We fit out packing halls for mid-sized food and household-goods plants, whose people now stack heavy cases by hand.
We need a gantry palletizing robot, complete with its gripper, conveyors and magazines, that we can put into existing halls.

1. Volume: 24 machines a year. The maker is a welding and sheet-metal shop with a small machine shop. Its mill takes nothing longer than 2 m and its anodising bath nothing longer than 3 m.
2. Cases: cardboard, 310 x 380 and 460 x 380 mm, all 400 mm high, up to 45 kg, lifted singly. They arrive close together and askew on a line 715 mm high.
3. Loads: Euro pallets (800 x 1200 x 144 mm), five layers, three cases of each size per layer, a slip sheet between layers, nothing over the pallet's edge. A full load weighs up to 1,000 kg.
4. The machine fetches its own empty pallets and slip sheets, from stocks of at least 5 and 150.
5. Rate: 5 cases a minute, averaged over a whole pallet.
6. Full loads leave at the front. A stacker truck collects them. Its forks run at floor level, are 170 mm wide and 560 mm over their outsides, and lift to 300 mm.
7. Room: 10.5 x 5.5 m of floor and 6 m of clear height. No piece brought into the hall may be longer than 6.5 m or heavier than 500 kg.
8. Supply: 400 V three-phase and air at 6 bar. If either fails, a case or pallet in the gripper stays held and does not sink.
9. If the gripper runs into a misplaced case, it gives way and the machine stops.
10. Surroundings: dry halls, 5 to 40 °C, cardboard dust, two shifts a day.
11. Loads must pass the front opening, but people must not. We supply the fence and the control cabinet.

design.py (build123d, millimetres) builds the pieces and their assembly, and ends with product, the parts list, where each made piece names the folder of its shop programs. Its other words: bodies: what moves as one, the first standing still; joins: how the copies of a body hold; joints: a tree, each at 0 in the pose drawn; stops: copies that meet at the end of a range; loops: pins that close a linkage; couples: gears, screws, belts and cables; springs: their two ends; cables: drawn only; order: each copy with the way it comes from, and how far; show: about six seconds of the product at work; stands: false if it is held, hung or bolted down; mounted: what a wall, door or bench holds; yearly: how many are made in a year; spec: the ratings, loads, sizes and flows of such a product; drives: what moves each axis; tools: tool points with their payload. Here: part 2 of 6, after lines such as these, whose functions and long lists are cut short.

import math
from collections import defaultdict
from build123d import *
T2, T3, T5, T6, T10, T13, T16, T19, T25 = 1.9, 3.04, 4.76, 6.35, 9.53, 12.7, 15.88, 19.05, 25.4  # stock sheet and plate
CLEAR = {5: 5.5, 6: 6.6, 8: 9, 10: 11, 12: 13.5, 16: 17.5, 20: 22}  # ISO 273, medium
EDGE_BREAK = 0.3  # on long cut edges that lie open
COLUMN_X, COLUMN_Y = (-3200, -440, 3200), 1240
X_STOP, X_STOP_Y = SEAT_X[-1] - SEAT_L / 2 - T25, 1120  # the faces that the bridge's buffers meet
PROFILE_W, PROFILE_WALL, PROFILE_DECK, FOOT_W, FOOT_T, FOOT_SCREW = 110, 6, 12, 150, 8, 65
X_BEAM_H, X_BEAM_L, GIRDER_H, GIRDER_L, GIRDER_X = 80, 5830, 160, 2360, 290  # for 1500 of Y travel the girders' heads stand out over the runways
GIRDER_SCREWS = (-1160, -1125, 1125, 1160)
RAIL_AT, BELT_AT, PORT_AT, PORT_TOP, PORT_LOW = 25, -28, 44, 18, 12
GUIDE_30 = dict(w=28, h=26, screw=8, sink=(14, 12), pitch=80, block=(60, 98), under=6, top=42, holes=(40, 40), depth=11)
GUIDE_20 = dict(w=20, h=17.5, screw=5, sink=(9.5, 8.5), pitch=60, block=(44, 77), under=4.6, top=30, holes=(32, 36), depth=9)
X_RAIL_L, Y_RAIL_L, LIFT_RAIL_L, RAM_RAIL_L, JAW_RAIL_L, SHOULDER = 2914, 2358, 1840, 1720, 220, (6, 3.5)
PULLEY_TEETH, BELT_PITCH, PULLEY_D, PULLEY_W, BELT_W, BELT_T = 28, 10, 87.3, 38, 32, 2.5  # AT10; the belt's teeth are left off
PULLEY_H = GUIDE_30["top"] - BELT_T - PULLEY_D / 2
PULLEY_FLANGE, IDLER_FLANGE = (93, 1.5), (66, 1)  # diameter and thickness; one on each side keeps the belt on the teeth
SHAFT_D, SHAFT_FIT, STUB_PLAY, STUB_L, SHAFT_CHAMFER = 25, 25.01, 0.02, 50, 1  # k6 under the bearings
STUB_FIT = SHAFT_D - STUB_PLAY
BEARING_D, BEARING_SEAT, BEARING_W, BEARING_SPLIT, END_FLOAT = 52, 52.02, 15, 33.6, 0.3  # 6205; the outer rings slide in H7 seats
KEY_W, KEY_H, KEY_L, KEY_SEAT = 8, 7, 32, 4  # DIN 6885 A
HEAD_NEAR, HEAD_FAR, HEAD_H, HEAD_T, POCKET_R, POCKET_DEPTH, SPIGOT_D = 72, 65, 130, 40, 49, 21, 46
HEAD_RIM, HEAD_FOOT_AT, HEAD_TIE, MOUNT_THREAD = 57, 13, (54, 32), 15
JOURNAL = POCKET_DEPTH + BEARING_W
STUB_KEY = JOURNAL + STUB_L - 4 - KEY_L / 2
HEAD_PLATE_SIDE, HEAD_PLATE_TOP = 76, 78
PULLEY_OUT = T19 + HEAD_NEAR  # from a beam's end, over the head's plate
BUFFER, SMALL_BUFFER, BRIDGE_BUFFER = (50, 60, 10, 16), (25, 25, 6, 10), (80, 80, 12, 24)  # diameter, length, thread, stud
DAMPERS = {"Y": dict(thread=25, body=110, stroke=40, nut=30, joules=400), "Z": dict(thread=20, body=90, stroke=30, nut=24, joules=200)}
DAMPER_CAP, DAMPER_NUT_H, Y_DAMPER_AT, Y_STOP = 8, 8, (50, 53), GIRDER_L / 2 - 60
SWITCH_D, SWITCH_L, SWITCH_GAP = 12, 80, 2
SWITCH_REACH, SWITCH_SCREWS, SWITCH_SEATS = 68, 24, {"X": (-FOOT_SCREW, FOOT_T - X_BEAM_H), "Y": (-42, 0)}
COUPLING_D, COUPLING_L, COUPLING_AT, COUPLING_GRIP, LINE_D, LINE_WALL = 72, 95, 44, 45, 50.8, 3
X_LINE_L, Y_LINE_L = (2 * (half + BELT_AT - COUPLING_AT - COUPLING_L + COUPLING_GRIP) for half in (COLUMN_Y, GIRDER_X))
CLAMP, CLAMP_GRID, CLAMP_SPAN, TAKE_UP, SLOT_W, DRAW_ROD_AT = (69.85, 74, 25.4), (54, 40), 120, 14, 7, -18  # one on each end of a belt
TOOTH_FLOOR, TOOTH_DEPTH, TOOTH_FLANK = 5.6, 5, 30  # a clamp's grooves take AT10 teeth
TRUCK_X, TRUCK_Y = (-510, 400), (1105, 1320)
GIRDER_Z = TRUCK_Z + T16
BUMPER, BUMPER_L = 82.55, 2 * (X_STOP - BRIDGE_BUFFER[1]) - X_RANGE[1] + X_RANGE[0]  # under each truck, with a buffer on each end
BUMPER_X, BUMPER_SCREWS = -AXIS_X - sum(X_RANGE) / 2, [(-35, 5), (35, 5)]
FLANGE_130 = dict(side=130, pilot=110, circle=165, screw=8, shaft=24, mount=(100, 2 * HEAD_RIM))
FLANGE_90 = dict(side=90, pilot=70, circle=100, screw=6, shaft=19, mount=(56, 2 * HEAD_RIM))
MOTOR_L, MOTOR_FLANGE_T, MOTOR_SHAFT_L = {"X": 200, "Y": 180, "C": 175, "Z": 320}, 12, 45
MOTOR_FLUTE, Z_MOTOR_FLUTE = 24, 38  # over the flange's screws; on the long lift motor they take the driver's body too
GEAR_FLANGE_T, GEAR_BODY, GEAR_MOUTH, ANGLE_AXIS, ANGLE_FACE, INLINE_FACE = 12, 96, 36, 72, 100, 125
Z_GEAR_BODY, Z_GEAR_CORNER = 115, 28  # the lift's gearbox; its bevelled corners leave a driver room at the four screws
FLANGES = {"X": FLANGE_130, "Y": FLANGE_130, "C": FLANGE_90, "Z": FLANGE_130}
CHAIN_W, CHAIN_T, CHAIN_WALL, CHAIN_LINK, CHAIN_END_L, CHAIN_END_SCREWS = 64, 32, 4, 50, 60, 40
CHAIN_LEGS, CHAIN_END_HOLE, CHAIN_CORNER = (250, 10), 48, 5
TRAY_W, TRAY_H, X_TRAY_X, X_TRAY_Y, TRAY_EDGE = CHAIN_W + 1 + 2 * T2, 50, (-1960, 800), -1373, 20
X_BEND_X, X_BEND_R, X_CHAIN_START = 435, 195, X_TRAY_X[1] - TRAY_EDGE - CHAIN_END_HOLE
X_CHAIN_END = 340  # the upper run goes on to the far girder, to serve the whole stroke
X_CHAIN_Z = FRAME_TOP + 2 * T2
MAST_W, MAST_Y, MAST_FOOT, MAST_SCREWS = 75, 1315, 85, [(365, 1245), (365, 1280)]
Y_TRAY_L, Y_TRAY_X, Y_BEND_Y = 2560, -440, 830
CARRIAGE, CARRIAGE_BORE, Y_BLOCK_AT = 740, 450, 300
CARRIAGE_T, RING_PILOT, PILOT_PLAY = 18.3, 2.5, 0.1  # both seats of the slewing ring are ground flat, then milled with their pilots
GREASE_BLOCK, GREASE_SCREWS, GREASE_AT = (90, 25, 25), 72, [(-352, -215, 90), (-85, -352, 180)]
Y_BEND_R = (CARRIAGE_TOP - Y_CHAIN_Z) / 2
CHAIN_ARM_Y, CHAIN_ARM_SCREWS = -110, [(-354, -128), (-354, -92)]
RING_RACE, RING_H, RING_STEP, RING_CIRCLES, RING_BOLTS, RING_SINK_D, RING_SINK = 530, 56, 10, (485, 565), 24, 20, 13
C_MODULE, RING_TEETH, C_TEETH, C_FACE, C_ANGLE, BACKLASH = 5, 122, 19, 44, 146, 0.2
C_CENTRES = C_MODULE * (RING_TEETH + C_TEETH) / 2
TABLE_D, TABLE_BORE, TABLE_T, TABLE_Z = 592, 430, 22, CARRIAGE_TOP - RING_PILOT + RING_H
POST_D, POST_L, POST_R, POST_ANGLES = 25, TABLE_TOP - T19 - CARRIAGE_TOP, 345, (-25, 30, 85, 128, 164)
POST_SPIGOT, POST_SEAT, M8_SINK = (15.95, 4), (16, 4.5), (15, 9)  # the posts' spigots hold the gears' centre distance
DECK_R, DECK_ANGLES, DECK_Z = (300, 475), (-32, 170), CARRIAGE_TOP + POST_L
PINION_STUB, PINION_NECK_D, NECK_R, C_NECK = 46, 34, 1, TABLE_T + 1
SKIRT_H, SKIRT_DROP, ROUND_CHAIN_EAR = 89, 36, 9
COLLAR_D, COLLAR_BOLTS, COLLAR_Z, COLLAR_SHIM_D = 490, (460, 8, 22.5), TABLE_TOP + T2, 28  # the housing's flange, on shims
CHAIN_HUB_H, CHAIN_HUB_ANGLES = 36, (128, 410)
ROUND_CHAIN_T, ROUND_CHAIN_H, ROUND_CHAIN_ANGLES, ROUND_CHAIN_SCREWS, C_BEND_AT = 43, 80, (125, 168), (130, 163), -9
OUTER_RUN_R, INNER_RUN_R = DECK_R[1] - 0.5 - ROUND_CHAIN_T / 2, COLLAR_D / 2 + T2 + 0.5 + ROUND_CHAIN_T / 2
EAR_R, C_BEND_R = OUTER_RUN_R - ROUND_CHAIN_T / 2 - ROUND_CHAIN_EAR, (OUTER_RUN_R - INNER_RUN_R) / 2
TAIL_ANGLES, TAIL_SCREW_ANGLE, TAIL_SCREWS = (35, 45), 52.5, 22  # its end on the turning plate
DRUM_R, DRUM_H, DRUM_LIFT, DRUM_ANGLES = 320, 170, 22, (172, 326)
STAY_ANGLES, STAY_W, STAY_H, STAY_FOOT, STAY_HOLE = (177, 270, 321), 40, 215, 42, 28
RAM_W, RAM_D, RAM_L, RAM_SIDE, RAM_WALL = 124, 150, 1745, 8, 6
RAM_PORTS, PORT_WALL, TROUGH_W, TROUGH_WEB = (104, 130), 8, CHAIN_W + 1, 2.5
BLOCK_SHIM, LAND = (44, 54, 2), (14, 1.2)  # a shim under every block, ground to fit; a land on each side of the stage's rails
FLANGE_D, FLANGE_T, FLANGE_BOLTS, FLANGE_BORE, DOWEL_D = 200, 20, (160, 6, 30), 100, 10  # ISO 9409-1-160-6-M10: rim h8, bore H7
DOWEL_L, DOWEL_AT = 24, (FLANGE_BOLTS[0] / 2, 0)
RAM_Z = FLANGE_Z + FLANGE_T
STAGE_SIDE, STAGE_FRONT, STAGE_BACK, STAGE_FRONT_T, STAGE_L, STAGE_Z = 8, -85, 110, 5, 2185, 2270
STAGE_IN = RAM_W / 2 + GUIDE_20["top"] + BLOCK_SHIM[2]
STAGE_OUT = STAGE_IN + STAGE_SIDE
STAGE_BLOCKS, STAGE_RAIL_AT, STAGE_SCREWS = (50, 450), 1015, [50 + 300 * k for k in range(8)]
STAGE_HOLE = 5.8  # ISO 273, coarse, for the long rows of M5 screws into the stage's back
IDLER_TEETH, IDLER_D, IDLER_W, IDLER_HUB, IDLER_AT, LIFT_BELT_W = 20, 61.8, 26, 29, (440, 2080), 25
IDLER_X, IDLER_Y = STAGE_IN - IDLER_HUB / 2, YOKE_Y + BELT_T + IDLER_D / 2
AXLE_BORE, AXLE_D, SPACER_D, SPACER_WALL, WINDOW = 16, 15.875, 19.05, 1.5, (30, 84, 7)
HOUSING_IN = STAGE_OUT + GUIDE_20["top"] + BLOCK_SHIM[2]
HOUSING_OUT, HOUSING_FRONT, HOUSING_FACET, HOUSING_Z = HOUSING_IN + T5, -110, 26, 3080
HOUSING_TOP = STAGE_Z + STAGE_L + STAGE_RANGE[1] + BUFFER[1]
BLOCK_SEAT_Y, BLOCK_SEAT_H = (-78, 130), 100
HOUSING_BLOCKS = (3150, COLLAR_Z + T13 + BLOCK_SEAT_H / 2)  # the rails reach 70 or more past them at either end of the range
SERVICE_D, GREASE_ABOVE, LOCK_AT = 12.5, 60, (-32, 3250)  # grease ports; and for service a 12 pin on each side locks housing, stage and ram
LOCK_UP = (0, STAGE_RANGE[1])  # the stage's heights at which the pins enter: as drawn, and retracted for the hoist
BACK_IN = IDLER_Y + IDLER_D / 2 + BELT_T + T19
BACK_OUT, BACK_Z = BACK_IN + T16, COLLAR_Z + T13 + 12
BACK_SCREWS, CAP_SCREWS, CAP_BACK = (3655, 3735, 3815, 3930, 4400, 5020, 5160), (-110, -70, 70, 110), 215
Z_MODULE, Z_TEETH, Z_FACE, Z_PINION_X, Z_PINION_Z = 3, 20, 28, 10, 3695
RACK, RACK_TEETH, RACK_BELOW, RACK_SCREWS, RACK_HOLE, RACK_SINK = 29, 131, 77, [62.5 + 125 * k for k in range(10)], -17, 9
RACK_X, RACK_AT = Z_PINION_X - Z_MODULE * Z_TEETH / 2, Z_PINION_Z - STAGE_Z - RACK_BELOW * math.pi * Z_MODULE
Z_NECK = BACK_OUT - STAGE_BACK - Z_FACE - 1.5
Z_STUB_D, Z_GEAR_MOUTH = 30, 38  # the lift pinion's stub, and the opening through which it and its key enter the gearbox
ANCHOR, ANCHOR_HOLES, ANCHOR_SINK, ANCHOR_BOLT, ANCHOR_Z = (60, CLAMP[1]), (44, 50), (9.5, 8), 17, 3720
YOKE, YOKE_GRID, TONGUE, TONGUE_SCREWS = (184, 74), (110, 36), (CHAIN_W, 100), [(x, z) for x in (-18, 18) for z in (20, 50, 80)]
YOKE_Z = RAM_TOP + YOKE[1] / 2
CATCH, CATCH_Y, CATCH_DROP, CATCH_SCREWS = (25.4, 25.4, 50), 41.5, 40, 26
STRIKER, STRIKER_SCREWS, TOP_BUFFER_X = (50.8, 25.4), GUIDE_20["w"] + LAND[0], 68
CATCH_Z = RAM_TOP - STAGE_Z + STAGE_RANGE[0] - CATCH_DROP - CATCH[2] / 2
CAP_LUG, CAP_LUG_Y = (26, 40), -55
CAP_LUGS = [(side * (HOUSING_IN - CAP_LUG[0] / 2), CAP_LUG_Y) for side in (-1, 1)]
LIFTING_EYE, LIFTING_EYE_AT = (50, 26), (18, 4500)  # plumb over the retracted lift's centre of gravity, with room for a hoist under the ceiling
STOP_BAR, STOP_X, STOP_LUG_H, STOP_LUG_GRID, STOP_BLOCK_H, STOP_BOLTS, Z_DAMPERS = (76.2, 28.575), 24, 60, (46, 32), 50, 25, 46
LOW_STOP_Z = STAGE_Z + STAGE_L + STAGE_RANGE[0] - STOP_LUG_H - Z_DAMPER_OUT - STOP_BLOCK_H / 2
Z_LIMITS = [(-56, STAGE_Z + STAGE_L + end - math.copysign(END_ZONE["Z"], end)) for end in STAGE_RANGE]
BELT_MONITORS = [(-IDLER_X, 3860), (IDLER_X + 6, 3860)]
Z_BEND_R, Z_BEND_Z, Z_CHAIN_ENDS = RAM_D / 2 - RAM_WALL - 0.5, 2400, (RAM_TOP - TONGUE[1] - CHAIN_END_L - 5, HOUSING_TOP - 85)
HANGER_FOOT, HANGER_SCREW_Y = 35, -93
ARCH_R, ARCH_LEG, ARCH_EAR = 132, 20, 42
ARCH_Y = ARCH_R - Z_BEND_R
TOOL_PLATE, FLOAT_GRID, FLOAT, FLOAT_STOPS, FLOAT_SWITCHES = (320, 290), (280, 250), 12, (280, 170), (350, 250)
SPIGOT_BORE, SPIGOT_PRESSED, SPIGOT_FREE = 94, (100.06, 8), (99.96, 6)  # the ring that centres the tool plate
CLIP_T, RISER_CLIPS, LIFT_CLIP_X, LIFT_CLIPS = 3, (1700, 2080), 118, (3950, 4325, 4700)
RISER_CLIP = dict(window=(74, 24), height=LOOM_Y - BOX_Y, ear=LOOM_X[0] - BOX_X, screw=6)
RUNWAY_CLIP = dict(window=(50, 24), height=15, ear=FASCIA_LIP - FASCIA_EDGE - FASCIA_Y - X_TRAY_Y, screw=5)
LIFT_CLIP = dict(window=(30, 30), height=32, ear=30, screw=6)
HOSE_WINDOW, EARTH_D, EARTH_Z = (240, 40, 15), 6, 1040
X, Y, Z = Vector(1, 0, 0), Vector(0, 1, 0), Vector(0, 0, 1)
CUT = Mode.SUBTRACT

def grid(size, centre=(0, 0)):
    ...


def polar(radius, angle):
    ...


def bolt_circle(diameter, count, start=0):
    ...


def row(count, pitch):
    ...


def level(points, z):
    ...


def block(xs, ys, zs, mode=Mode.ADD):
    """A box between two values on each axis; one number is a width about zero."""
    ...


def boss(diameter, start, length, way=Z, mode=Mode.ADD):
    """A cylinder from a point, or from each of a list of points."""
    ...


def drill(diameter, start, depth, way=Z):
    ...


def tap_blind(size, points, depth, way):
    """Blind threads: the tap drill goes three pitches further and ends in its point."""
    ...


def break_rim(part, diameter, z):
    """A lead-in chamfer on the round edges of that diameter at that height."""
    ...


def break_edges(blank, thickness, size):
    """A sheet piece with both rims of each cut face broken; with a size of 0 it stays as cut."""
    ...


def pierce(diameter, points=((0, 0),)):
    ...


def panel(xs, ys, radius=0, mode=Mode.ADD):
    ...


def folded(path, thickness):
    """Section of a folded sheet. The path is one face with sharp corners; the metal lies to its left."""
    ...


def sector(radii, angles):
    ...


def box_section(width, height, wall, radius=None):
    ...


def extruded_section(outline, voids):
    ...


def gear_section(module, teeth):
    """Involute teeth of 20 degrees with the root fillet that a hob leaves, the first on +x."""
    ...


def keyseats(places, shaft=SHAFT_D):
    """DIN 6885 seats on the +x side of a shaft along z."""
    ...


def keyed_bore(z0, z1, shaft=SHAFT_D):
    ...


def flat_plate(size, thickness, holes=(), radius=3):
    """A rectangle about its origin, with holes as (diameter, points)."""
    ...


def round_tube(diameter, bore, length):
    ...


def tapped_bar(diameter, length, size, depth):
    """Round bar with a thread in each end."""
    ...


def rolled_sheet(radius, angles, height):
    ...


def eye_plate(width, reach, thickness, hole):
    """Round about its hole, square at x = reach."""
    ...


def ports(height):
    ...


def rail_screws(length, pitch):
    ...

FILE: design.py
def make_head_half():
    """Half of a pulley head, parted at z = 0; the belt leaves toward -x. Two alike close on each other."""
    with BuildPart() as half:
        block((-HEAD_NEAR, HEAD_FAR), HEAD_H, (-HEAD_T, 0))
        with BuildSketch():
            Circle(POCKET_R)
            panel((-HEAD_NEAR, 0), (-POCKET_R, POCKET_R))
        extrude(amount=-POCKET_DEPTH, mode=CUT)
        drill(BEARING_SEAT, (0, 0, 0), JOURNAL + END_FLOAT / 2, -Z)  # H7 seat of a 6205
        drill(SPIGOT_D, (0, 0, 0), HEAD_T, -Z)
        mouth = half.edges().filter_by(GeomType.CIRCLE).filter_by(lambda e: abs(e.radius - BEARING_SEAT / 2) < 0.01).sort_by(Axis.Z)[-1]
        chamfer(mouth, 0.5)
        drill(6, (HEAD_TIE[0], -HEAD_TIE[1], 0), HEAD_T, -Z)
        drill(CLEAR[6], (*HEAD_TIE, 0), HEAD_T, -Z)
        drill(11, [(HEAD_TIE[0], y, -HEAD_T) for y in (-HEAD_TIE[1], HEAD_TIE[1])], HEAD_T / 2)
        tap_blind(8, level(grid(FLANGE_130["mount"]), -HEAD_T), MOUNT_THREAD, Z)
        tap_blind(8, [(-HEAD_NEAR, y, -HEAD_FOOT_AT) for y in (-HEAD_RIM, HEAD_RIM)], 16, X)
    return half.part


def head_plate(height):
    with BuildPart() as plate:
        with BuildSketch():
            panel((-HEAD_PLATE_SIDE, HEAD_PLATE_SIDE), (1 - height, HEAD_PLATE_TOP), 6)
            with Locations((BELT_AT, PULLEY_H)):
                RectangleRounded(BELT_W + 8, PULLEY_D + 9, 2, mode=CUT)
            pierce(CLEAR[8], grid((2 * HEAD_FOOT_AT, 2 * HEAD_RIM), (BELT_AT, PULLEY_H)))
            pierce(CLEAR[10], ports(height))
        extrude(amount=T19)
    return plate.part


def make_x_head_plate():
    return head_plate(X_BEAM_H)


def make_y_head_plate():
    with BuildPart() as plate:
        add(head_plate(GIRDER_H))
        drill(DAMPERS["Y"]["thread"], (*Y_DAMPER_AT, 0), T19)
    return plate.part


def make_pulley():
    with BuildPart() as pulley:
        with BuildSketch():
            Circle(PULLEY_D / 2)
            with PolarLocations(PULLEY_D / 2, PULLEY_TEETH):
                Polygon((-2.5, -2.2), (0.5, -3.5), (0.5, 3.5), (-2.5, 2.2), align=None, mode=CUT)
        extrude(amount=PULLEY_W / 2, both=True)
        for side in (-1, 1):
            boss(PULLEY_FLANGE[0], (0, 0, side * PULLEY_W / 2), PULLEY_FLANGE[1], Z * -side)
        boss(BEARING_SPLIT - 0.4, (0, 0, -POCKET_DEPTH), 2 * POCKET_DEPTH)
        keyed_bore(-POCKET_DEPTH, POCKET_DEPTH)
    return pulley.part


def pulley_shaft(stubs):
    """Along z about the pulley's middle, with a keyed stub toward each of the ways in stubs."""
    with BuildPart() as shaft:
        boss(SHAFT_FIT, (0, 0, -JOURNAL), 2 * JOURNAL)
        for way in stubs:
            boss(STUB_FIT, (0, 0, way * JOURNAL), STUB_L, Z * way)
        ends = shaft.edges().filter_by(GeomType.CIRCLE).sort_by(Axis.Z)
        chamfer([ends[0], ends[-1]], SHAFT_CHAMFER)
        keyseats([0, *(way * STUB_KEY for way in stubs)])
    return shaft.part


def make_idler_shaft():
    return pulley_shaft(())


def make_driven_shaft():
    return pulley_shaft((-1,))


def make_drive_shaft():
    return pulley_shaft((-1, 1))


def make_key():
    with BuildPart() as key:
        with BuildSketch(Plane.YZ.offset(SHAFT_D / 2 - KEY_SEAT)):
            SlotOverall(KEY_L, KEY_W, rotation=90)
        extrude(amount=KEY_H)
    return key.part


def make_bearing_inner_ring():
    return round_tube(BEARING_SPLIT, SHAFT_D, BEARING_W)


def make_bearing_outer_ring():
    return round_tube(BEARING_D, BEARING_SPLIT + 0.1, BEARING_W)


def make_coupling():
    with BuildPart() as coupling:
        boss(COUPLING_D, (0, 0, 0), COUPLING_L)
        chamfer(coupling.edges().filter_by(GeomType.CIRCLE), 2)
        keyed_bore(0, COUPLING_L)
        drill(LINE_D, (0, 0, COUPLING_L), COUPLING_GRIP, -Z)
        for z in ((0, 35), (COUPLING_L - 35, COUPLING_L)):  # slits of the two clamping hubs
            block((-COUPLING_D, 0), 2, z, CUT)
    return coupling.part


def make_x_line_shaft():
    return round_tube(LINE_D, LINE_D - 2 * LINE_WALL, X_LINE_L)


def make_y_line_shaft():
    return round_tube(LINE_D, LINE_D - 2 * LINE_WALL, Y_LINE_L)


def belt_loop(centres, wheel, thickness, width):
    """Along x about its middle; the wheels' axes lie along z."""
    with BuildPart() as belt:
        with BuildSketch():
            SlotCenterToCenter(centres, wheel + 2 * thickness)
            SlotCenterToCenter(centres, wheel, mode=CUT)
        extrude(amount=width / 2, both=True)
    return belt.part


def make_x_belt():
    return belt_loop(X_BEAM_L + 2 * PULLEY_OUT, PULLEY_D, BELT_T, BELT_W)


def make_y_belt():
    return belt_loop(GIRDER_L + 2 * PULLEY_OUT, PULLEY_D, BELT_T, BELT_W)


def tooth_row(length):
    return row(int(length // BELT_PITCH), BELT_PITCH)


def belt_seat(middle, belt, length):
    """A channel along y for the belt's back, and a groove across it for each tooth. The rims seat, and the teeth carry the pull."""
    with Locations((middle, 0)):
        block(belt + 1, length, (-BELT_T, 0), CUT)
    with BuildSketch(Plane.XY.offset(-TOOTH_DEPTH)) as floors:
        with Locations(*((middle, y) for y in tooth_row(length))):
            SlotCenterToCenter(belt + 1, TOOTH_FLOOR)
    extrude(floors.sketch, TOOTH_DEPTH + 1, taper=-TOOTH_FLANK, mode=CUT)


def clamp_bolts():
    return [p for y in row(2, CLAMP_SPAN) for p in grid(CLAMP_GRID, (0, y))]


def make_belt_clamp():
    width, length, height = CLAMP
    with BuildPart() as clamp:
        with BuildSketch():
            Rectangle(width, length)
            with Locations(*grid(CLAMP_GRID)):
                SlotCenterToCenter(TAKE_UP, SLOT_W, rotation=90, mode=CUT)
        extrude(amount=-height)
        belt_seat(0, BELT_W, length)
        drill(CLEAR[6], (0, -length / 2, DRAW_ROD_AT), length, Y)
    return clamp.part


def buffer(diameter, length, thread, stud):
    with BuildPart() as pad:
        boss(diameter, (0, 0, 0), length)
        fillet(pad.edges().sort_by(Axis.Z)[-1], diameter / 8)
        boss(thread, (0, 0, 0), stud, -Z)
    return pad.part


def make_buffer():
    return buffer(*BUFFER)


def make_small_buffer():
    return buffer(*SMALL_BUFFER)


def make_bridge_buffer():
    return buffer(*BRIDGE_BUFFER)


def make_buffer_block():
    """Along x about its middle."""
    with BuildPart() as bar:
        Box(BUMPER_L, BUMPER, BUMPER)
        tap_blind(12, level(BUMPER_SCREWS, BUMPER / 2), 28, -Z)
        for end in (-1, 1):
            tap_blind(BRIDGE_BUFFER[2], [(end * BUMPER_L / 2, 0, 0)], 28, X * -end)
    return bar.part


def damper(axis):
    """A hydraulic shock absorber whose cap is struck at z = 0; it is drawn in one with its rod"""
    size = DAMPERS[axis]
    with BuildPart() as unit:
        boss(0.8 * size["thread"], (0, 0, 0), DAMPER_CAP, -Z)
        boss(8, (0, 0, -DAMPER_CAP), size["stroke"], -Z)
        boss(size["thread"], (0, 0, -DAMPER_CAP - size["stroke"]), size["body"], -Z)
    return unit.part


def make_y_damper():
    return damper("Y")


def make_z_damper():
    return damper("Z")


def make_y_damper_nut():
    return hex_nut(DAMPERS["Y"]["thread"], DAMPERS["Y"]["nut"], DAMPER_NUT_H)


def make_z_damper_nut():
    return hex_nut(DAMPERS["Z"]["thread"], DAMPERS["Z"]["nut"], DAMPER_NUT_H)


def make_switch_bracket():
    with BuildPart() as bracket:
        with BuildSketch():
            panel((-SWITCH_REACH - 15, 9), (-21, 21), 6)
            pierce(CLEAR[5], [(0, y) for y in row(2, SWITCH_SCREWS)])
            pierce(SWITCH_D, [(-SWITCH_REACH, 0)])
        extrude(amount=T5)
    return bracket.part


def make_proximity_switch():
    with BuildPart() as switch:
        boss(SWITCH_D, (0, 0, 0), SWITCH_L)
        chamfer(switch.edges().filter_by(GeomType.CIRCLE), 0.5)
    return switch.part


def make_diffuse_sensor():
    return make_proximity_switch()


def make_truck():
    """In the bridge's x and the frame's y; turned over, it serves the other side."""
    with BuildPart() as truck:
        with BuildSketch():
            panel(TRUCK_X, TRUCK_Y, 6)
            for x in (-GIRDER_X, GIRDER_X):
                pierce(CLEAR[8], grid(GUIDE_30["holes"], (x, COLUMN_Y + RAIL_AT)))
                pierce(6, [(x + w, y) for w in (-FOOT_SCREW, FOOT_SCREW) for y in GIRDER_SCREWS[2:]])
            pierce(6, [(along, COLUMN_Y + BELT_AT + across) for across, along in clamp_bolts()])
            pierce(5, [(Y_TRAY_X + x, Y_TRAY_L / 2 - TRAY_EDGE) for x in row(2, CHAIN_END_SCREWS)])
            pierce(8, MAST_SCREWS)
            pierce(CLEAR[12], [(BUMPER_X + x, X_STOP_Y + y) for x, y in BUMPER_SCREWS])
        extrude(amount=T16)
    return truck.part


# ---------------------------------------------------------------- motors and gearboxes
def motor_case(flange, length, flute=MOTOR_FLUTE):
    """The flange's face is z = 0, the shaft points to -z and the plugs to +x."""
    side, holes = flange["side"], bolt_circle(flange["circle"], 4, 45)
    with BuildPart() as case:
        with BuildSketch():
            RectangleRounded(side, side, 6)
            pierce(CLEAR[flange["screw"]], holes)
        extrude(amount=MOTOR_FLANGE_T)
        with BuildSketch(Plane.XY.offset(MOTOR_FLANGE_T)):
            Rectangle(side - 4, side - 4)
            with Locations(*holes):
                RectangleRounded(flute, flute, flute / 4, mode=CUT)
        extrude(amount=length - MOTOR_FLANGE_T - 30)
        boss(0.75 * side, (0, 0, length - 30), 30)  # brake and encoder
        boss(flange["pilot"] - 0.04, (0, 0, 0), 3, -Z)
        boss(26, [(side / 2 - 2, y, length - 55) for y in (-15, 15)], 24, X)  # keyed M23 power and feedback sockets
        drill(flange["shaft"] + 0.1, (0, 0, -3), length - 10)
        drill(0.55 * side + 1, (0, 0, 20), length - 80)
    return case.part


def motor_rotor(flange, length):
    with BuildPart() as rotor:
        boss(flange["shaft"], (0, 0, -MOTOR_SHAFT_L), MOTOR_SHAFT_L + length - 15)
        boss(0.55 * flange["side"], (0, 0, 20.05), length - 80.1)
    return rotor.part


def make_x_motor():
    return motor_case(FLANGE_130, MOTOR_L["X"])


def make_x_rotor():
    return motor_rotor(FLANGE_130, MOTOR_L["X"])


def make_y_motor():
    return motor_case(FLANGE_130, MOTOR_L["Y"])


def make_y_rotor():
    return motor_rotor(FLANGE_130, MOTOR_L["Y"])


def make_c_motor():
    return motor_case(FLANGE_90, MOTOR_L["C"])


def make_c_rotor():
    return motor_rotor(FLANGE_90, MOTOR_L["C"])


def make_z_motor():
    return motor_case(FLANGE_130, MOTOR_L["Z"], Z_MOTOR_FLUTE)


def make_z_rotor():
    return motor_rotor(FLANGE_130, MOTOR_L["Z"])


def motor_seat(angled):
    """Where the motor's flange lies on a gearbox."""
    return Plane((0, ANGLE_FACE, ANGLE_AXIS), x_dir=X, z_dir=Y) if angled else Plane.XY.offset(INLINE_FACE)


def gearbox_case(flange, angled, body=GEAR_BODY, corner=0, mouth=GEAR_MOUTH):
    """The mounting face is z = 0, with a spigot toward -z."""
    seat = motor_seat(angled)
    with BuildPart() as case:
        with BuildSketch():
            RectangleRounded(*(span + 18 for span in flange["mount"]), 9)
            pierce(CLEAR[8], grid(flange["mount"]))
        extrude(amount=GEAR_FLANGE_T)
        boss(SPIGOT_D - 0.04, (0, 0, 0), 3, -Z)
        boss(body - 10, (0, 0, 0), ANGLE_AXIS if angled else INLINE_FACE)
        if angled:
            block(body, body, (ANGLE_AXIS - body / 2, ANGLE_AXIS + body / 2))
            if corner:
                chamfer(case.edges().filter_by(Axis.Z).group_by(Axis.Z)[-1], corner)
            boss(GEAR_BODY - 20, (0, 0, ANGLE_AXIS), ANGLE_FACE, Y)
        with BuildSketch(seat):
            RectangleRounded(flange["side"], flange["side"], 6)
            pierce(flange["screw"], bolt_circle(flange["circle"], 4, 45))
        extrude(amount=-15)
        drill(flange["pilot"], seat.origin, 4, -seat.z_dir)
        drill(40.1, seat.origin, ANGLE_FACE if angled else 65, -seat.z_dir)
        drill(50.1, (0, 0, 1.95), (108 if angled else 62) + 0.1)
        drill(mouth, (0, 0, -3), 6)
    return case.part


def gearbox_output(angled, shaft=SHAFT_D):
    with BuildPart() as sleeve:
        boss(50, (0, 0, 2), 108 if angled else 62)
        keyed_bore(2, STUB_L, shaft)
    return sleeve.part


def gearbox_input(flange, angled):
    """In the motor's coordinates: the clamping hub and the first gear."""
    with BuildPart() as hub:
        boss(40, (0, 0, -6), 68.5 if angled else 54.5, -Z)
        drill(flange["shaft"], (0, 0, 0), MOTOR_SHAFT_L + 1, -Z)
        block((0, 20), 1.5, (-30, 0), CUT)
    return hub.part


def make_angle_gearbox():
    return gearbox_case(FLANGE_130, True)


def make_angle_gearbox_output():
    return gearbox_output(True)


def make_angle_gearbox_input():
    return gearbox_input(FLANGE_130, True)


def make_y_gearbox():
    return gearbox_case(FLANGE_130, False)


def make_y_gearbox_output():
    return gearbox_output(False)


def make_y_gearbox_input():
    return gearbox_input(FLANGE_130, False)


def make_c_gearbox():
    return gearbox_case(FLANGE_90, False)


def make_c_gearbox_output():
    return gearbox_output(False)


def make_c_gearbox_input():
    return gearbox_input(FLANGE_90, False)


def make_z_gearbox():
    return gearbox_case(FLANGE_130, True, Z_GEAR_BODY, Z_GEAR_CORNER, Z_GEAR_MOUTH)


def make_z_gearbox_output():
    return gearbox_output(True, Z_STUB_D)


def make_z_gearbox_input():
    return gearbox_input(FLANGE_130, True)


# ---------------------------------------------------------------- energy chains
def chain_bend(radius, legs):
    """A half turn of links about z, bulging toward -x, with a straight leg at each end."""
    links, mid = round(math.pi * radius / CHAIN_LINK), radius - CHAIN_T / 2
    ends = [Plane.YZ * Pos(side * mid, 0) * box_section(CHAIN_T, CHAIN_W, CHAIN_WALL, CHAIN_CORNER) for side in (-1, 1)]
    with BuildPart() as chain:
        revolve(ends[1], Axis.Z, 180)
        for section, leg in zip(ends, legs):
            extrude(section, leg)
        with PolarLocations(mid, links, 90 + 90 / links, 180):
            Box(CHAIN_T + 8, CHAIN_LINK / 2, CHAIN_W - 2 * CHAIN_CORNER - 2, mode=CUT)
    return chain.part


def make_x_chain_bend():
    return chain_bend(X_BEND_R, CHAIN_LEGS)


def make_y_chain_bend():
    return chain_bend(Y_BEND_R, CHAIN_LEGS)


def make_z_chain_bend():
    return chain_bend(Z_BEND_R, CHAIN_LEGS)


def make_chain_arch():
    with BuildPart() as arch:
        add(chain_bend(ARCH_R, (ARCH_LEG, ARCH_LEG)))
        for y, z in grid((2 * ARCH_R - CHAIN_T, 2 * ARCH_EAR)):
            block((ARCH_LEG - CHAIN_WALL, ARCH_LEG), (y - 10, y + 10), (z - 11, z + 11))
            drill(CLEAR[5], (ARCH_LEG, y, z), CHAIN_WALL, -X)
    return arch.part


def make_chain_end():
    """Lies on z = 0; the chain leaves toward -x, and the tongue at +x has three screw holes."""
    with BuildPart() as link:
        extrude(Plane.YZ * Pos(0, CHAIN_T / 2) * box_section(CHAIN_W, CHAIN_T, CHAIN_WALL, CHAIN_CORNER), CHAIN_END_L / 4)
        block((0, CHAIN_END_L), CHAIN_W - 2 * CHAIN_CORNER, (0, CHAIN_WALL))
        drill(CLEAR[5], [(CHAIN_END_HOLE, y, 0) for y in row(3, CHAIN_END_SCREWS / 2)], CHAIN_WALL)
    return link.part


def round_links(radius, angles):
    """Links that lie on their side along an arc about z."""
    inner, outer, (start, end) = radius - ROUND_CHAIN_T / 2, radius + ROUND_CHAIN_T / 2, angles
    links = round(math.radians(end - start) * outer / CHAIN_LINK)
    with BuildPart() as chain:
        extrude(sector((inner, outer), angles), ROUND_CHAIN_H)
        passage = sector((inner + CHAIN_WALL, outer - CHAIN_WALL), (start - 1, end + 1))
        extrude(Pos(0, 0, 12) * passage, ROUND_CHAIN_H - 24, mode=CUT)
        with Locations((0, 0, ROUND_CHAIN_H / 2)):
            with PolarLocations(outer, links, start + (end - start) / links / 2, end - start):
                Box(3 * CHAIN_WALL, CHAIN_LINK / 2, ROUND_CHAIN_H - 24, mode=CUT)
    return chain.part


def make_round_chain():
    """The links at the fixed end, which the bend never reaches."""
    with BuildPart() as chain:
        add(round_links(OUTER_RUN_R, ROUND_CHAIN_ANGLES))
        ears = [(*polar(EAR_R, angle), 0) for angle in ROUND_CHAIN_SCREWS]
        boss(3 * ROUND_CHAIN_EAR, ears, CHAIN_WALL)
        drill(CLEAR[5], ears, CHAIN_WALL)
    return chain.part


def make_c_chain_bend():
    return round_links(C_BEND_R, (180, 360))


def tail_screws():
    return [polar(INNER_RUN_R + r, TAIL_SCREW_ANGLE) for r in row(2, TAIL_SCREWS)]


def make_round_chain_end():
    with BuildPart() as link:
        add(round_links(INNER_RUN_R, TAIL_ANGLES))
        extrude(sector([INNER_RUN_R + r for r in row(2, ROUND_CHAIN_T)], (TAIL_ANGLES[1], TAIL_SCREW_ANGLE + 2.5)), CHAIN_WALL)
        drill(CLEAR[5], level(tail_screws(), 0), CHAIN_WALL)
    return link.part


def tray(length, holes):
    with BuildPart() as trough:
        extrude(Plane.YZ * folded([(-TRAY_W / 2, TRAY_H), (-TRAY_W / 2, 0), (TRAY_W / 2, 0), (TRAY_W / 2, TRAY_H)], T2), length / 2, both=True)
        drill(CLEAR[5], [(x, y, 0) for x in row(2, length - 2 * TRAY_EDGE) for y in holes], T2)
    return trough.part


def make_x_chain_tray(edge=EDGE_BREAK):
    return break_edges(tray(X_TRAY_X[1] - X_TRAY_X[0], [0]), T2, edge)


def make_y_chain_tray(edge=EDGE_BREAK):
    return break_edges(tray(Y_TRAY_L, row(2, CHAIN_END_SCREWS)), T2, edge)


def make_chain_mast():
    """Stands on the front truck and tows the X chain; in the bridge's coordinates, on z = 0."""
    shelf, reach = X_CHAIN_Z + 2 * X_BEND_R - CHAIN_T - GIRDER_Z, X_TRAY_Y - CHAIN_W / 2
    path = [(reach, shelf - T6), (-MAST_Y, shelf - T6), (-MAST_Y, 0), (MAST_FOOT - MAST_Y, 0)]
    with BuildPart() as mast:
        extrude(Plane.YZ.offset(X_CHAIN_END + CHAIN_END_L - MAST_W) * folded(path, T6), MAST_W)
        drill(CLEAR[8], [(x, -y, 0) for x, y in MAST_SCREWS], T6)
        drill(5, [(X_CHAIN_END + CHAIN_END_HOLE, X_TRAY_Y + y, shelf) for y in row(2, CHAIN_END_SCREWS)], T6, -Z)
    return mast.part


def make_chain_arm():
    with BuildPart() as arm:
        with BuildSketch():
            panel((Y_TRAY_X - CHAIN_W / 2, 30 - CARRIAGE / 2), (CHAIN_ARM_Y - 32, CHAIN_ARM_Y + 32), 4)
            pierce(CLEAR[6], CHAIN_ARM_SCREWS)
            pierce(5, [(Y_TRAY_X + x, CHAIN_ARM_Y) for x in row(2, CHAIN_END_SCREWS)])
        extrude(amount=T6)
    return arm.part


def make_chain_hanger():
    """Hangs from the housing's cap, at z = 0, and carries the lift chain's fixed end."""
    drop = Z_CHAIN_ENDS[1] - HOUSING_TOP
    with BuildPart() as hanger:
        extrude(Plane.YZ * folded([(-Z_BEND_R, drop), (-Z_BEND_R, 0), (-Z_BEND_R - HANGER_FOOT, 0)], T5), CHAIN_W / 2, both=True)
        drill(CLEAR[5], [(x, HANGER_SCREW_Y, 0) for x in row(2, CHAIN_END_SCREWS)], T5, -Z)
        drill(5, [(x, -Z_BEND_R, drop + CHAIN_END_HOLE) for x in row(2, CHAIN_END_SCREWS)], T5, -Y)
    return hanger.part

def loom_clip(window, height, ear, screw):
    """Stands on z = 0 with its ear toward -x; the loom passes along y at that height."""
    with BuildPart() as clip:
        with BuildSketch(Plane.XZ):
            panel((-ear - 8, 0), (0, CLIP_T))
            panel((-window[0] / 2 - CLIP_T, 0), (0, height))
            with Locations((0, height)):
                RectangleRounded(window[0] + 2 * CLIP_T, window[1] + 2 * CLIP_T, 2 * CLIP_T)
                RectangleRounded(*window, CLIP_T, mode=CUT)
        extrude(amount=10, both=True)
        drill(CLEAR[screw], (-ear, 0, 0), CLIP_T)
    return clip.part


def make_riser_clip():
    return loom_clip(**RISER_CLIP)


def make_runway_clip():
    return loom_clip(**RUNWAY_CLIP)


def make_lift_clip():
    return loom_clip(**LIFT_CLIP)


def make_deck_grommet():
    """Lines a window in the deck, below z = 0, with a lip on each face."""
    width, depth, radius = HOSE_WINDOW
    with BuildPart() as ring:
        for grown, z, height, mode in ((2, 0, 2, Mode.ADD), (0, -T13, T13, Mode.ADD), (0.8, -T13 - 2, 2, Mode.ADD), (-2, -T13 - 2, T13 + 4, CUT)):
            with BuildSketch(Plane.XY.offset(z)):
                RectangleRounded(width + 2 * grown, depth + 2 * grown, radius + grown)
            extrude(amount=height, mode=mode)
    return ring.part


# ---------------------------------------------------------------- carriage and C axis
def deck_posts():
    return [polar(POST_R, angle) for angle in POST_ANGLES]


def carriage_screws():
    return [p for centre in grid((2 * (GIRDER_X + RAIL_AT), 2 * Y_BLOCK_AT)) for p in grid(GUIDE_30["holes"], centre)]


def make_carriage(edge=EDGE_BREAK):
    with BuildPart() as plate:
        with BuildSketch():
            RectangleRounded(CARRIAGE, CARRIAGE, 10)
            pierce(CARRIAGE_BORE)
            pierce(12, bolt_circle(RING_CIRCLES[0], RING_BOLTS))
            pierce(CLEAR[8], carriage_screws())
            for side in (-1, 1):
                pierce(6, [(side * (GIRDER_X + BELT_AT) + across, along) for across, along in clamp_bolts()])
            pierce(8, deck_posts())
            pierce(6, [polar(DRUM_R + T2 + STAY_HOLE, angle) for angle in STAY_ANGLES] + CHAIN_ARM_SCREWS)
            pierce(6, [(x + u, y + v) for x, y, turn in GREASE_AT for u, v in bolt_circle(GREASE_SCREWS, 2, turn)])
        extrude(amount=CARRIAGE_T)
        drill(RING_RACE + PILOT_PLAY, (0, 0, CARRIAGE_T), RING_PILOT, -Z)
        drill(POST_SEAT[0], level(deck_posts(), CARRIAGE_T), POST_SEAT[1], -Z)
        break_rim(plate, RING_RACE + PILOT_PLAY, CARRIAGE_T)
    return break_edges(plate.part, CARRIAGE_T, edge)


def make_grease_block():
    """Two nipples, each with a line to one of the carriage's ball blocks."""
    with BuildPart() as bar:
        block(*GREASE_BLOCK[:2], (0, GREASE_BLOCK[2]))
        boss(8, [(x, 0, GREASE_BLOCK[2]) for x in row(2, 30)], 14)
        drill(CLEAR[6], [(x, 0, 0) for x in row(2, GREASE_SCREWS)], GREASE_BLOCK[2])
    return bar.part


def race(play):
    """The four-point ball track, as the V in which the two rings meet."""
    r, mid = RING_RACE / 2 + play, RING_H / 2
    return [(r, 0), (r, mid - 7), (r + 7, mid), (r, mid + 7)]


def make_slewing_inner_ring():
    top, holes = RING_H - RING_STEP, bolt_circle(RING_CIRCLES[0], RING_BOLTS)
    with BuildPart() as ring:
        with BuildSketch(Plane.XZ):
            Polygon((CARRIAGE_BORE / 2, 0), *race(0), (RING_RACE / 2, top), (CARRIAGE_BORE / 2, top), align=None)
        revolve(axis=Axis.Z)
        drill(CLEAR[12], level(holes, 0), top)
        drill(RING_SINK_D, level(holes, top), RING_SINK, -Z)
    return ring.part


def make_slewing_gear_ring():
    with BuildPart() as ring:
        extrude(Pos(0, 0, RING_STEP) * Rot(0, 0, C_ANGLE + 180 / RING_TEETH) * gear_section(C_MODULE, RING_TEETH), RING_H - RING_STEP, dir=Z)
        with BuildSketch(Plane.XZ):
            Polygon((0, 0), *race(0.1), (RING_RACE / 2 + 0.1, RING_H), (0, RING_H), align=None)
        revolve(axis=Axis.Z, mode=CUT)
        drill(12, level(bolt_circle(RING_CIRCLES[1], RING_BOLTS), RING_H), 24, -Z)
    return ring.part


def pinion_shaft(module, teeth, face, neck, shaft=SHAFT_D):
    """The gearbox's face is z = 0: a keyed stub above it, the neck and the teeth below."""
    with BuildPart() as pinion:
        boss(shaft - STUB_PLAY, (0, 0, 0), PINION_STUB)
        chamfer(pinion.edges().sort_by(Axis.Z)[-1], SHAFT_CHAMFER)
        boss(PINION_NECK_D, (0, 0, -neck), neck + 2)
        extrude(Pos(0, 0, -neck - face) * gear_section(module, teeth), face, dir=Z)
        root = pinion.edges().filter_by(GeomType.CIRCLE).filter_by(lambda e: abs(e.radius - PINION_NECK_D / 2) < 0.01).sort_by(Axis.Z)[0]
        fillet(root, NECK_R)
        keyseats([STUB_KEY - HEAD_T], shaft)
    return pinion.part


def make_c_pinion():
    return pinion_shaft(C_MODULE, C_TEETH, C_FACE, C_NECK)


def make_z_pinion():
    return pinion_shaft(Z_MODULE, Z_TEETH, Z_FACE, Z_NECK, Z_STUB_D)


def make_deck_post():
    diameter, length = POST_SPIGOT
    with BuildPart() as post:
        boss(POST_D, (0, 0, 0), POST_L)
        boss(diameter, (0, 0, -length), POST_L + 2 * length)
        for z in (-length, POST_L + length):
            break_rim(post, diameter, z)
        drill(CLEAR[8], (0, 0, -length), POST_L + 2 * length)
    return post.part


def c_gearbox_screws():
    return [(Rot(0, 0, C_ANGLE) * Pos(*p)).position for p in grid(FLANGES["C"]["mount"], (C_CENTRES, 0))]


def make_chain_deck():
    with BuildPart() as deck:
        extrude(sector(DECK_R, DECK_ANGLES), T19)
        drill(CLEAR[8], level(deck_posts(), 0), T19)
        drill(POST_SEAT[0], level(deck_posts(), 0), POST_SEAT[1])
        drill(M8_SINK[0], level(deck_posts(), T19), M8_SINK[1], -Z)
        drill(SPIGOT_D, (*polar(C_CENTRES, C_ANGLE), 0), T19)
        drill(8, c_gearbox_screws(), T19)
        drill(5, [(*polar(EAR_R, angle), 0) for angle in ROUND_CHAIN_SCREWS], T19)
    return deck.part


def make_deck_skirt():
    return break_edges(rolled_sheet(DECK_R[1], DECK_ANGLES, SKIRT_H), T2, EDGE_BREAK)


def make_drum():
    return break_edges(rolled_sheet(DRUM_R, DRUM_ANGLES, DRUM_H), T2, EDGE_BREAK)


def make_drum_stay():
    with BuildPart() as stay:
        extrude(Plane.XZ * folded([(0, STAY_H), (0, 0), (STAY_FOOT, 0)], T3), STAY_W / 2, both=True)
        drill(CLEAR[6], (STAY_HOLE, 0, 0), T3)
    return stay.part


# ---------------------------------------------------------------- telescopic lift
def housing_path(play=0):
    x, y, c = HOUSING_OUT + play, HOUSING_FRONT - play, HOUSING_FACET
    return [(-x, BACK_OUT + play), (-x, y + c), (c - x, y), (x - c, y), (x, y + c), (x, BACK_OUT + play)]


def make_turning_plate():
    """Its seat is z = 0, and its pilot enters the gear ring."""
    bolts = bolt_circle(RING_CIRCLES[1], RING_BOLTS)
    with BuildPart() as plate:
        boss(TABLE_D, (0, 0, 0), TABLE_T)
        chamfer(plate.edges().filter_by(GeomType.CIRCLE), EDGE_BREAK)
        boss(RING_RACE + PILOT_PLAY, (0, 0, 0), RING_PILOT, -Z)
        break_rim(plate, RING_RACE + PILOT_PLAY, -RING_PILOT)
        for diameter, points in ((TABLE_BORE, [(0, 0)]), (CLEAR[12], bolts), (10, bolt_circle(*COLLAR_BOLTS)), (5, tail_screws())):
            drill(diameter, level(points, TABLE_T), TABLE_T + RING_PILOT, -Z)
        drill(RING_SINK_D, level(bolts, TABLE_T), RING_SINK, -Z)
    return plate.part


def make_housing_flange():
    with BuildPart() as plate:
        with BuildSketch():
            Circle(COLLAR_D / 2)
            Polygon(*housing_path(0.1), align=None, mode=CUT)
            pierce(CLEAR[10], bolt_circle(*COLLAR_BOLTS))
        extrude(amount=T13)
    return plate.part


def make_flange_shim():
    """Each is packed with foil until the column stands plumb, so that the welded flange doesn't strain the slewing ring."""
    return round_tube(COLLAR_SHIM_D, CLEAR[10], T2)


def make_chain_hub():
    return rolled_sheet(COLLAR_D / 2, CHAIN_HUB_ANGLES, CHAIN_HUB_H)


def block_screws(levels):
    return [p for z in levels for p in grid(GUIDE_20["holes"], (0, z))]


def make_block_shim():
    """Ground to the gap that is measured over its block, within 0.02."""
    return flat_plate(BLOCK_SHIM[:2], BLOCK_SHIM[2], [(CLEAR[5], grid(GUIDE_20["holes"]))])


def make_block_seat():
    """Stiffens the housing's wall behind a block, from its front corner to its back."""
    with BuildPart() as seat:
        with BuildSketch():
            panel(BLOCK_SEAT_Y, (-BLOCK_SEAT_H / 2, BLOCK_SEAT_H / 2), 6)
            pierce(CLEAR[5], grid(GUIDE_20["holes"]))
        extrude(amount=T13)
    return seat.part


def make_lifting_eye():
    return eye_plate(*LIFTING_EYE, T13, 20)


def make_lift_housing(edge=EDGE_BREAK):
    with BuildPart() as housing:
        extrude(folded(housing_path(), T5), HOUSING_TOP - HOUSING_Z)
        drill(CLEAR[5], [(-HOUSING_OUT, y, z - HOUSING_Z) for y, z in block_screws(HOUSING_BLOCKS)], 2 * HOUSING_OUT, X)
        drill(CLEAR[6], [(-HOUSING_OUT, BACK_IN + T16 / 2, z - HOUSING_Z) for z in BACK_SCREWS], 2 * HOUSING_OUT, X)
        service = [LOCK_AT, *((0, z + GREASE_ABOVE) for z in HOUSING_BLOCKS)]
        drill(SERVICE_D, [(-HOUSING_OUT, y, z - HOUSING_Z) for y, z in service], 2 * HOUSING_OUT, X)
    return break_edges(housing.part, T5, edge)


def make_housing_tie():
    return flat_plate((2 * HOUSING_IN, COLLAR_Z - HOUSING_Z), T5, radius=1)


def anchor_screws():
    return grid((2 * (IDLER_X + ANCHOR_BOLT), CLAMP_SPAN), (0, ANCHOR_Z))


def make_housing_back():
    """Drawn across the column and up it from its lower edge."""
    with BuildPart() as back:
        with BuildSketch(Pos(0, -BACK_Z)):
            panel((-HOUSING_IN, HOUSING_IN), (BACK_Z, HOUSING_TOP))
            pierce(SPIGOT_D, [(Z_PINION_X, Z_PINION_Z)])
            pierce(8, grid(FLANGES["Z"]["mount"], (Z_PINION_X, Z_PINION_Z)))
            with Locations(*anchor_screws()):
                SlotCenterToCenter(TAKE_UP, CLEAR[10], rotation=90, mode=CUT)
            pierce(CLEAR[12], [(STOP_X, LOW_STOP_Z + z) for z in row(2, STOP_BOLTS)])
            pierce(SWITCH_D, Z_LIMITS + BELT_MONITORS)
            pierce(6, [(LIFT_CLIP_X - LIFT_CLIP["ear"], z) for z in LIFT_CLIPS])
        extrude(amount=T16)
        for side in (-1, 1):
            tap_blind(6, [(side * HOUSING_IN, z - BACK_Z, T16 / 2) for z in BACK_SCREWS], 14, X * -side)
        tap_blind(6, [(x, HOUSING_TOP - BACK_Z, T16 / 2) for x in CAP_SCREWS], 14, -Y)
    return back.part


def make_housing_cap(edge=EDGE_BREAK):
    with BuildPart() as cap:
        with BuildSketch():
            Polygon(*housing_path(), align=None)
            panel((-ARCH_EAR - 14, ARCH_EAR + 14), (0, CAP_BACK), 6)
            with Locations(*((0, ARCH_Y + y) for y in row(2, 2 * ARCH_R - CHAIN_T))):
                RectangleRounded(CHAIN_W - 2 * CHAIN_WALL, CHAIN_T - 2 * CHAIN_WALL, 5, mode=CUT)
            pierce(CLEAR[6], [(x, BACK_IN + T16 / 2) for x in CAP_SCREWS])
            pierce(CLEAR[8], CAP_LUGS)
            pierce(10, [(x, 0) for x in (-TOP_BUFFER_X, TOP_BUFFER_X)])
            pierce(5, [(x, HANGER_SCREW_Y) for x in row(2, CHAIN_END_SCREWS)])
            pierce(5, grid((2 * ARCH_EAR, 2 * ARCH_R - CHAIN_T), (0, ARCH_Y)))
        extrude(amount=T10)
    return break_edges(cap.part, T10, edge)


def make_cap_lug():
    return flat_plate(CAP_LUG, T13, [(8, [(0, 0)])], 1)


def stage_section():
    """A channel, open to the back. Each rail is pushed against the front one of its two lands."""
    edge, proud = GUIDE_20["w"] / 2, STAGE_OUT + LAND[1]
    side = [(STAGE_OUT - 3, STAGE_FRONT), (STAGE_OUT, STAGE_FRONT + 3)]
    for y in (-edge - LAND[0], edge + 0.3):
        side += [(STAGE_OUT, y), (proud, y), (proud, y + LAND[0]), (STAGE_OUT, y + LAND[0])]
    side += [(STAGE_OUT, STAGE_BACK), (STAGE_IN, STAGE_BACK), (STAGE_IN, STAGE_FRONT + STAGE_FRONT_T)]
    return side + [(-x, y) for x, y in side[::-1]], []


def catch_screws():
    return [(CATCH_Y, CATCH_Z + z) for z in row(2, CATCH_SCREWS)]


def striker_screws():
    return [(y, STAGE_L - STRIKER[1] / 2) for y in row(2, STRIKER_SCREWS)]


def make_middle_stage():
    holes = {5: [(0, STAGE_RAIL_AT + z) for z in rail_screws(LIFT_RAIL_L, GUIDE_20["pitch"])],
             CLEAR[5]: block_screws(STAGE_BLOCKS),
             STAGE_HOLE: [(STAGE_BACK - T10 / 2, z) for z in STAGE_SCREWS],
             CLEAR[8]: catch_screws() + striker_screws(),
             SERVICE_D: [*((LOCK_AT[0], LOCK_AT[1] - STAGE_Z - up) for up in LOCK_UP), *((LOCK_AT[0], z + GREASE_ABOVE) for z in STAGE_BLOCKS)],
             AXLE_BORE: [(IDLER_Y, z) for z in IDLER_AT]}
    with BuildPart() as stage:
        extrude(extruded_section(*stage_section()), STAGE_L)
        for diameter, points in holes.items():
            drill(diameter, [(-HOUSING_IN, y, z) for y, z in points], 2 * HOUSING_IN, X)
    return stage.part


def make_ram_catch():
    """If both belts fail, the yoke lands on a pair of these while the ram is still in its blocks."""
    with BuildPart() as catch:
        Box(*CATCH)
        drill(8, [(-CATCH[0] / 2, 0, z) for z in row(2, CATCH_SCREWS)], CATCH[0], X)
    return catch.part


def make_stage_striker():
    """Ties the stage's walls at the top, and meets the upper buffers with their whole faces."""
    with BuildPart() as bar:
        Box(2 * STAGE_IN, *STRIKER)
        for side in (-1, 1):
            tap_blind(8, [(side * STAGE_IN, y, 0) for y in row(2, STRIKER_SCREWS)], 20, X * -side)
    return bar.part


def make_stage_back():
    """Closes the channel and carries the rack; the idlers look through its windows."""
    with BuildPart() as back:
        with BuildSketch():
            panel((-STAGE_IN, STAGE_IN), (0, STAGE_L))
            with Locations(*((x, z) for x in (-STAGE_IN, STAGE_IN) for z in IDLER_AT)):
                RectangleRounded(2 * WINDOW[0], *WINDOW[1:], mode=CUT)
            pierce(16, grid(YOKE_GRID, (0, YOKE_Z - STAGE_Z)))  # with the lift pinned partly extended, a driver reaches the yoke's screws
            pierce(8, [(RACK_X + RACK_HOLE, RACK_AT + z) for z in RACK_SCREWS])
            pierce(CLEAR[10], grid(STOP_LUG_GRID, (STOP_X, STAGE_L - STOP_LUG_H / 2)))
        extrude(amount=T10)
        for side in (-1, 1):
            tap_blind(5, [(side * STAGE_IN, z, T10 / 2) for z in STAGE_SCREWS], 11, X * -side)
    return back.part


def ram_section():
    """A tube with a shoulder for each rail and a screw port in each corner; a web parts the chain's trough from a duct for the lines."""
    x, y, edge = RAM_W / 2, RAM_D / 2, -GUIDE_20["w"] / 2
    shoulder = [(x, edge - SHOULDER[0]), (x + SHOULDER[1], edge - SHOULDER[0]), (x + SHOULDER[1], edge), (x, edge)]
    side = [(x - 5, -y), (x, 5 - y), *shoulder, (x, y - 5), (x - 5, y)]
    (px, py), wall, near, far = (span / 2 - PORT_WALL for span in RAM_PORTS), y - RAM_WALL, TROUGH_W / 2, TROUGH_W / 2 + TROUGH_WEB
    duct = [(x - RAM_SIDE, py), (px, py), (px, wall), (far, wall)]
    trough = [(near, wall), (-near, wall), (-near, py), (-far, py), *((-u, v) for u, v in duct[::-1])]
    return side + [(-u, v) for u, v in side[::-1]], [half + [(u, -v) for u, v in half[::-1]] for half in (trough, duct)]


def make_ram():
    chain_screws = [(x, Z_CHAIN_ENDS[0] + CHAIN_END_HOLE - RAM_Z) for x in row(2, CHAIN_END_SCREWS)]
    with BuildPart() as ram:
        extrude(extruded_section(*ram_section()), RAM_L)
        for side in (-1, 1):
            drill(5, [(side * RAM_W / 2, 0, RAM_L / 2 + z) for z in rail_screws(RAM_RAIL_L, GUIDE_20["pitch"])], RAM_SIDE, X * -side)
            drill(SERVICE_D, [(side * RAM_W / 2, LOCK_AT[0], LOCK_AT[1] - RAM_Z - 2 * up) for up in LOCK_UP], RAM_SIDE, X * -side)
        drill(CLEAR[6], [(x, RAM_D / 2, RAM_L - z) for x, z in TONGUE_SCREWS], RAM_WALL, -Y)
        drill(5, [(x, RAM_D / 2, z) for x, z in chain_screws], RAM_WALL, -Y)
        drill(SERVICE_D, [(x, -RAM_D / 2, z) for x, z in chain_screws], RAM_WALL, Y)
        tap_blind(8, level(grid(RAM_PORTS), 0), 27, Z)
    return ram.part


def make_tool_flange():
    with BuildPart() as flange:
        with BuildSketch():
            Circle(FLANGE_D / 2)
            pierce(FLANGE_BORE)
            pierce(10, bolt_circle(*FLANGE_BOLTS))
            pierce(DOWEL_D, [DOWEL_AT])
            pierce(CLEAR[8], grid(RAM_PORTS))
        extrude(amount=FLANGE_T)
        drill(M8_SINK[0], level(grid(RAM_PORTS), 0), M8_SINK[1])
        for diameter in (FLANGE_D, FLANGE_BORE):
            break_rim(flange, diameter, 0)
    return flange.part


def make_ram_yoke():
    """Its head takes the teeth of both belts, and its tongue is screwed inside the ram's rear wall."""
    neck = -YOKE[1] / 2
    with BuildPart() as yoke:
        with BuildSketch():
            Rectangle(*YOKE)
            panel((-TONGUE[0] / 2, TONGUE[0] / 2), (neck - TONGUE[1], neck))
            pierce(CLEAR[8], grid(YOKE_GRID))
            pierce(6, [(x, neck - z) for x, z in TONGUE_SCREWS])
        extrude(amount=-T13)
        for side in (-1, 1):
            belt_seat(side * IDLER_X, LIFT_BELT_W, YOKE[1])
    return yoke.part


def make_yoke_clamp():
    return flat_plate(YOKE, T13, [(8, grid(YOKE_GRID))], 1)


def make_belt_anchor():
    """One on each end of a lift belt; the draw rod passes along y."""
    with BuildPart() as anchor:
        add(flat_plate(ANCHOR, T19, [(CLEAR[5], grid(ANCHOR_HOLES)), (10, [(ANCHOR_BOLT, 0)])]))
        drill(ANCHOR_SINK[0], level(grid(ANCHOR_HOLES), T19), ANCHOR_SINK[1], -Z)
        drill(CLEAR[6], (0, -ANCHOR[1] / 2, T19 / 2), ANCHOR[1], Y)
    return anchor.part


def make_anchor_clamp():
    """Holds seven teeth of a belt's end."""
    with BuildPart() as clamp:
        block(*ANCHOR, (-T10, 0))
        belt_seat(0, LIFT_BELT_W, ANCHOR[1])
        drill(5, level(grid(ANCHOR_HOLES), 0), T10, -Z)
    return clamp.part


def make_lift_belt():
    return belt_loop(IDLER_AT[1] - IDLER_AT[0], IDLER_D, BELT_T, LIFT_BELT_W)


def make_idler_wheel():
    with BuildPart() as wheel:
        with BuildSketch():
            Circle(IDLER_D / 2)
            with PolarLocations(IDLER_D / 2, IDLER_TEETH):
                Polygon((-2.5, -2.2), (0.5, -3.5), (0.5, 3.5), (-2.5, 2.2), align=None, mode=CUT)
        extrude(amount=IDLER_W / 2, both=True)
        for side in (-1, 1):
            boss(IDLER_FLANGE[0], (0, 0, side * IDLER_W / 2), IDLER_FLANGE[1], Z * side)
        drill(21.1, (0, 0, -IDLER_HUB / 2), IDLER_HUB)
        drill(35.1, (0, 0, -10.05), 20.1)
    return wheel.part


def make_idler_hub():
    with BuildPart() as hub:
        boss(21, (0, 0, -IDLER_HUB / 2), IDLER_HUB)
        boss(35, (0, 0, -10), 20)  # its two sealed bearings
        drill(AXLE_D + 0.04, (0, 0, -IDLER_HUB / 2), IDLER_HUB)
    return hub.part


def make_idler_axle():
    return tapped_bar(AXLE_D, 2 * STAGE_OUT, 8, 18)


def make_idler_spacer():
    return round_tube(SPACER_D, SPACER_D - 2 * SPACER_WALL, 2 * (STAGE_IN - IDLER_HUB))


def make_rack():
    """The pitch line is x = 0, the teeth point to +x, and it rises along y from the middle of a gap."""
    pitch, slope = math.pi * Z_MODULE, math.tan(math.radians(20))
    flanks = [(-1.25 * Z_MODULE, -1), (Z_MODULE, -1), (Z_MODULE, 1), (-1.25 * Z_MODULE, 1)]
    teeth = [(x, (k + 0.5) * pitch + side * (pitch / 4 - x * slope)) for k in range(RACK_TEETH) for x, side in flanks]
    back, root, length = Z_MODULE - RACK, -1.25 * Z_MODULE, RACK_TEETH * pitch
    with BuildPart() as rack:
        with BuildSketch():
            Polygon((back, 0), (root, 0), *teeth, (root, length), (back, length), align=None)
            pierce(10, [(RACK_HOLE, y) for y in RACK_SCREWS])
        extrude(amount=-RACK)
        drill(15, [(RACK_HOLE, y, -RACK) for y in RACK_SCREWS], RACK_SINK)
    return rack.part


def make_stop_lug():
    with BuildPart() as lug:
        Box(*STOP_BAR, STOP_LUG_H)
        drill(10, [(x, STOP_BAR[1] / 2, z) for x, z in grid(STOP_LUG_GRID)], STOP_BAR[1], -Y)
    return lug.part


def make_stop_block():
    with BuildPart() as stop:
        Box(*STOP_BAR, STOP_BLOCK_H)
        drill(12, [(0, STOP_BAR[1] / 2, z) for z in row(2, STOP_BOLTS)], STOP_BAR[1], -Y)
        drill(DAMPERS["Z"]["thread"], [(x, 0, -STOP_BLOCK_H / 2) for x in row(2, Z_DAMPERS)], STOP_BLOCK_H)
    return stop.part


# ---------------------------------------------------------------- gripper
def make_tool_plate(edge=EDGE_BREAK):
    holes = [(CLEAR[10], bolt_circle(*FLANGE_BOLTS)), (CLEAR[8], grid(FLOAT_GRID)), (DOWEL_D, [DOWEL_AT]), (SPIGOT_BORE, [(0, 0)])]
    with BuildPart() as plate:
        add(flat_plate(TOOL_PLATE, T16, holes, 20))
        drill(FLANGE_BORE, (0, 0, T16), SPIGOT_PRESSED[1], -Z)
        break_rim(plate, FLANGE_BORE, T16)
    return break_edges(plate.part, T16, edge)


def make_centring_ring():
    """Pressed into the tool plate below z = 0; above, it enters the flange's bore."""
    with BuildPart() as ring:
        for (diameter, length), way in ((SPIGOT_PRESSED, -1), (SPIGOT_FREE, 1)):
            boss(diameter, (0, 0, 0), length, Z * way)
        drill(SPIGOT_BORE, (0, 0, -SPIGOT_PRESSED[1]), SPIGOT_PRESSED[1] + SPIGOT_FREE[1])
        break_rim(ring, *SPIGOT_FREE)
    return ring.part
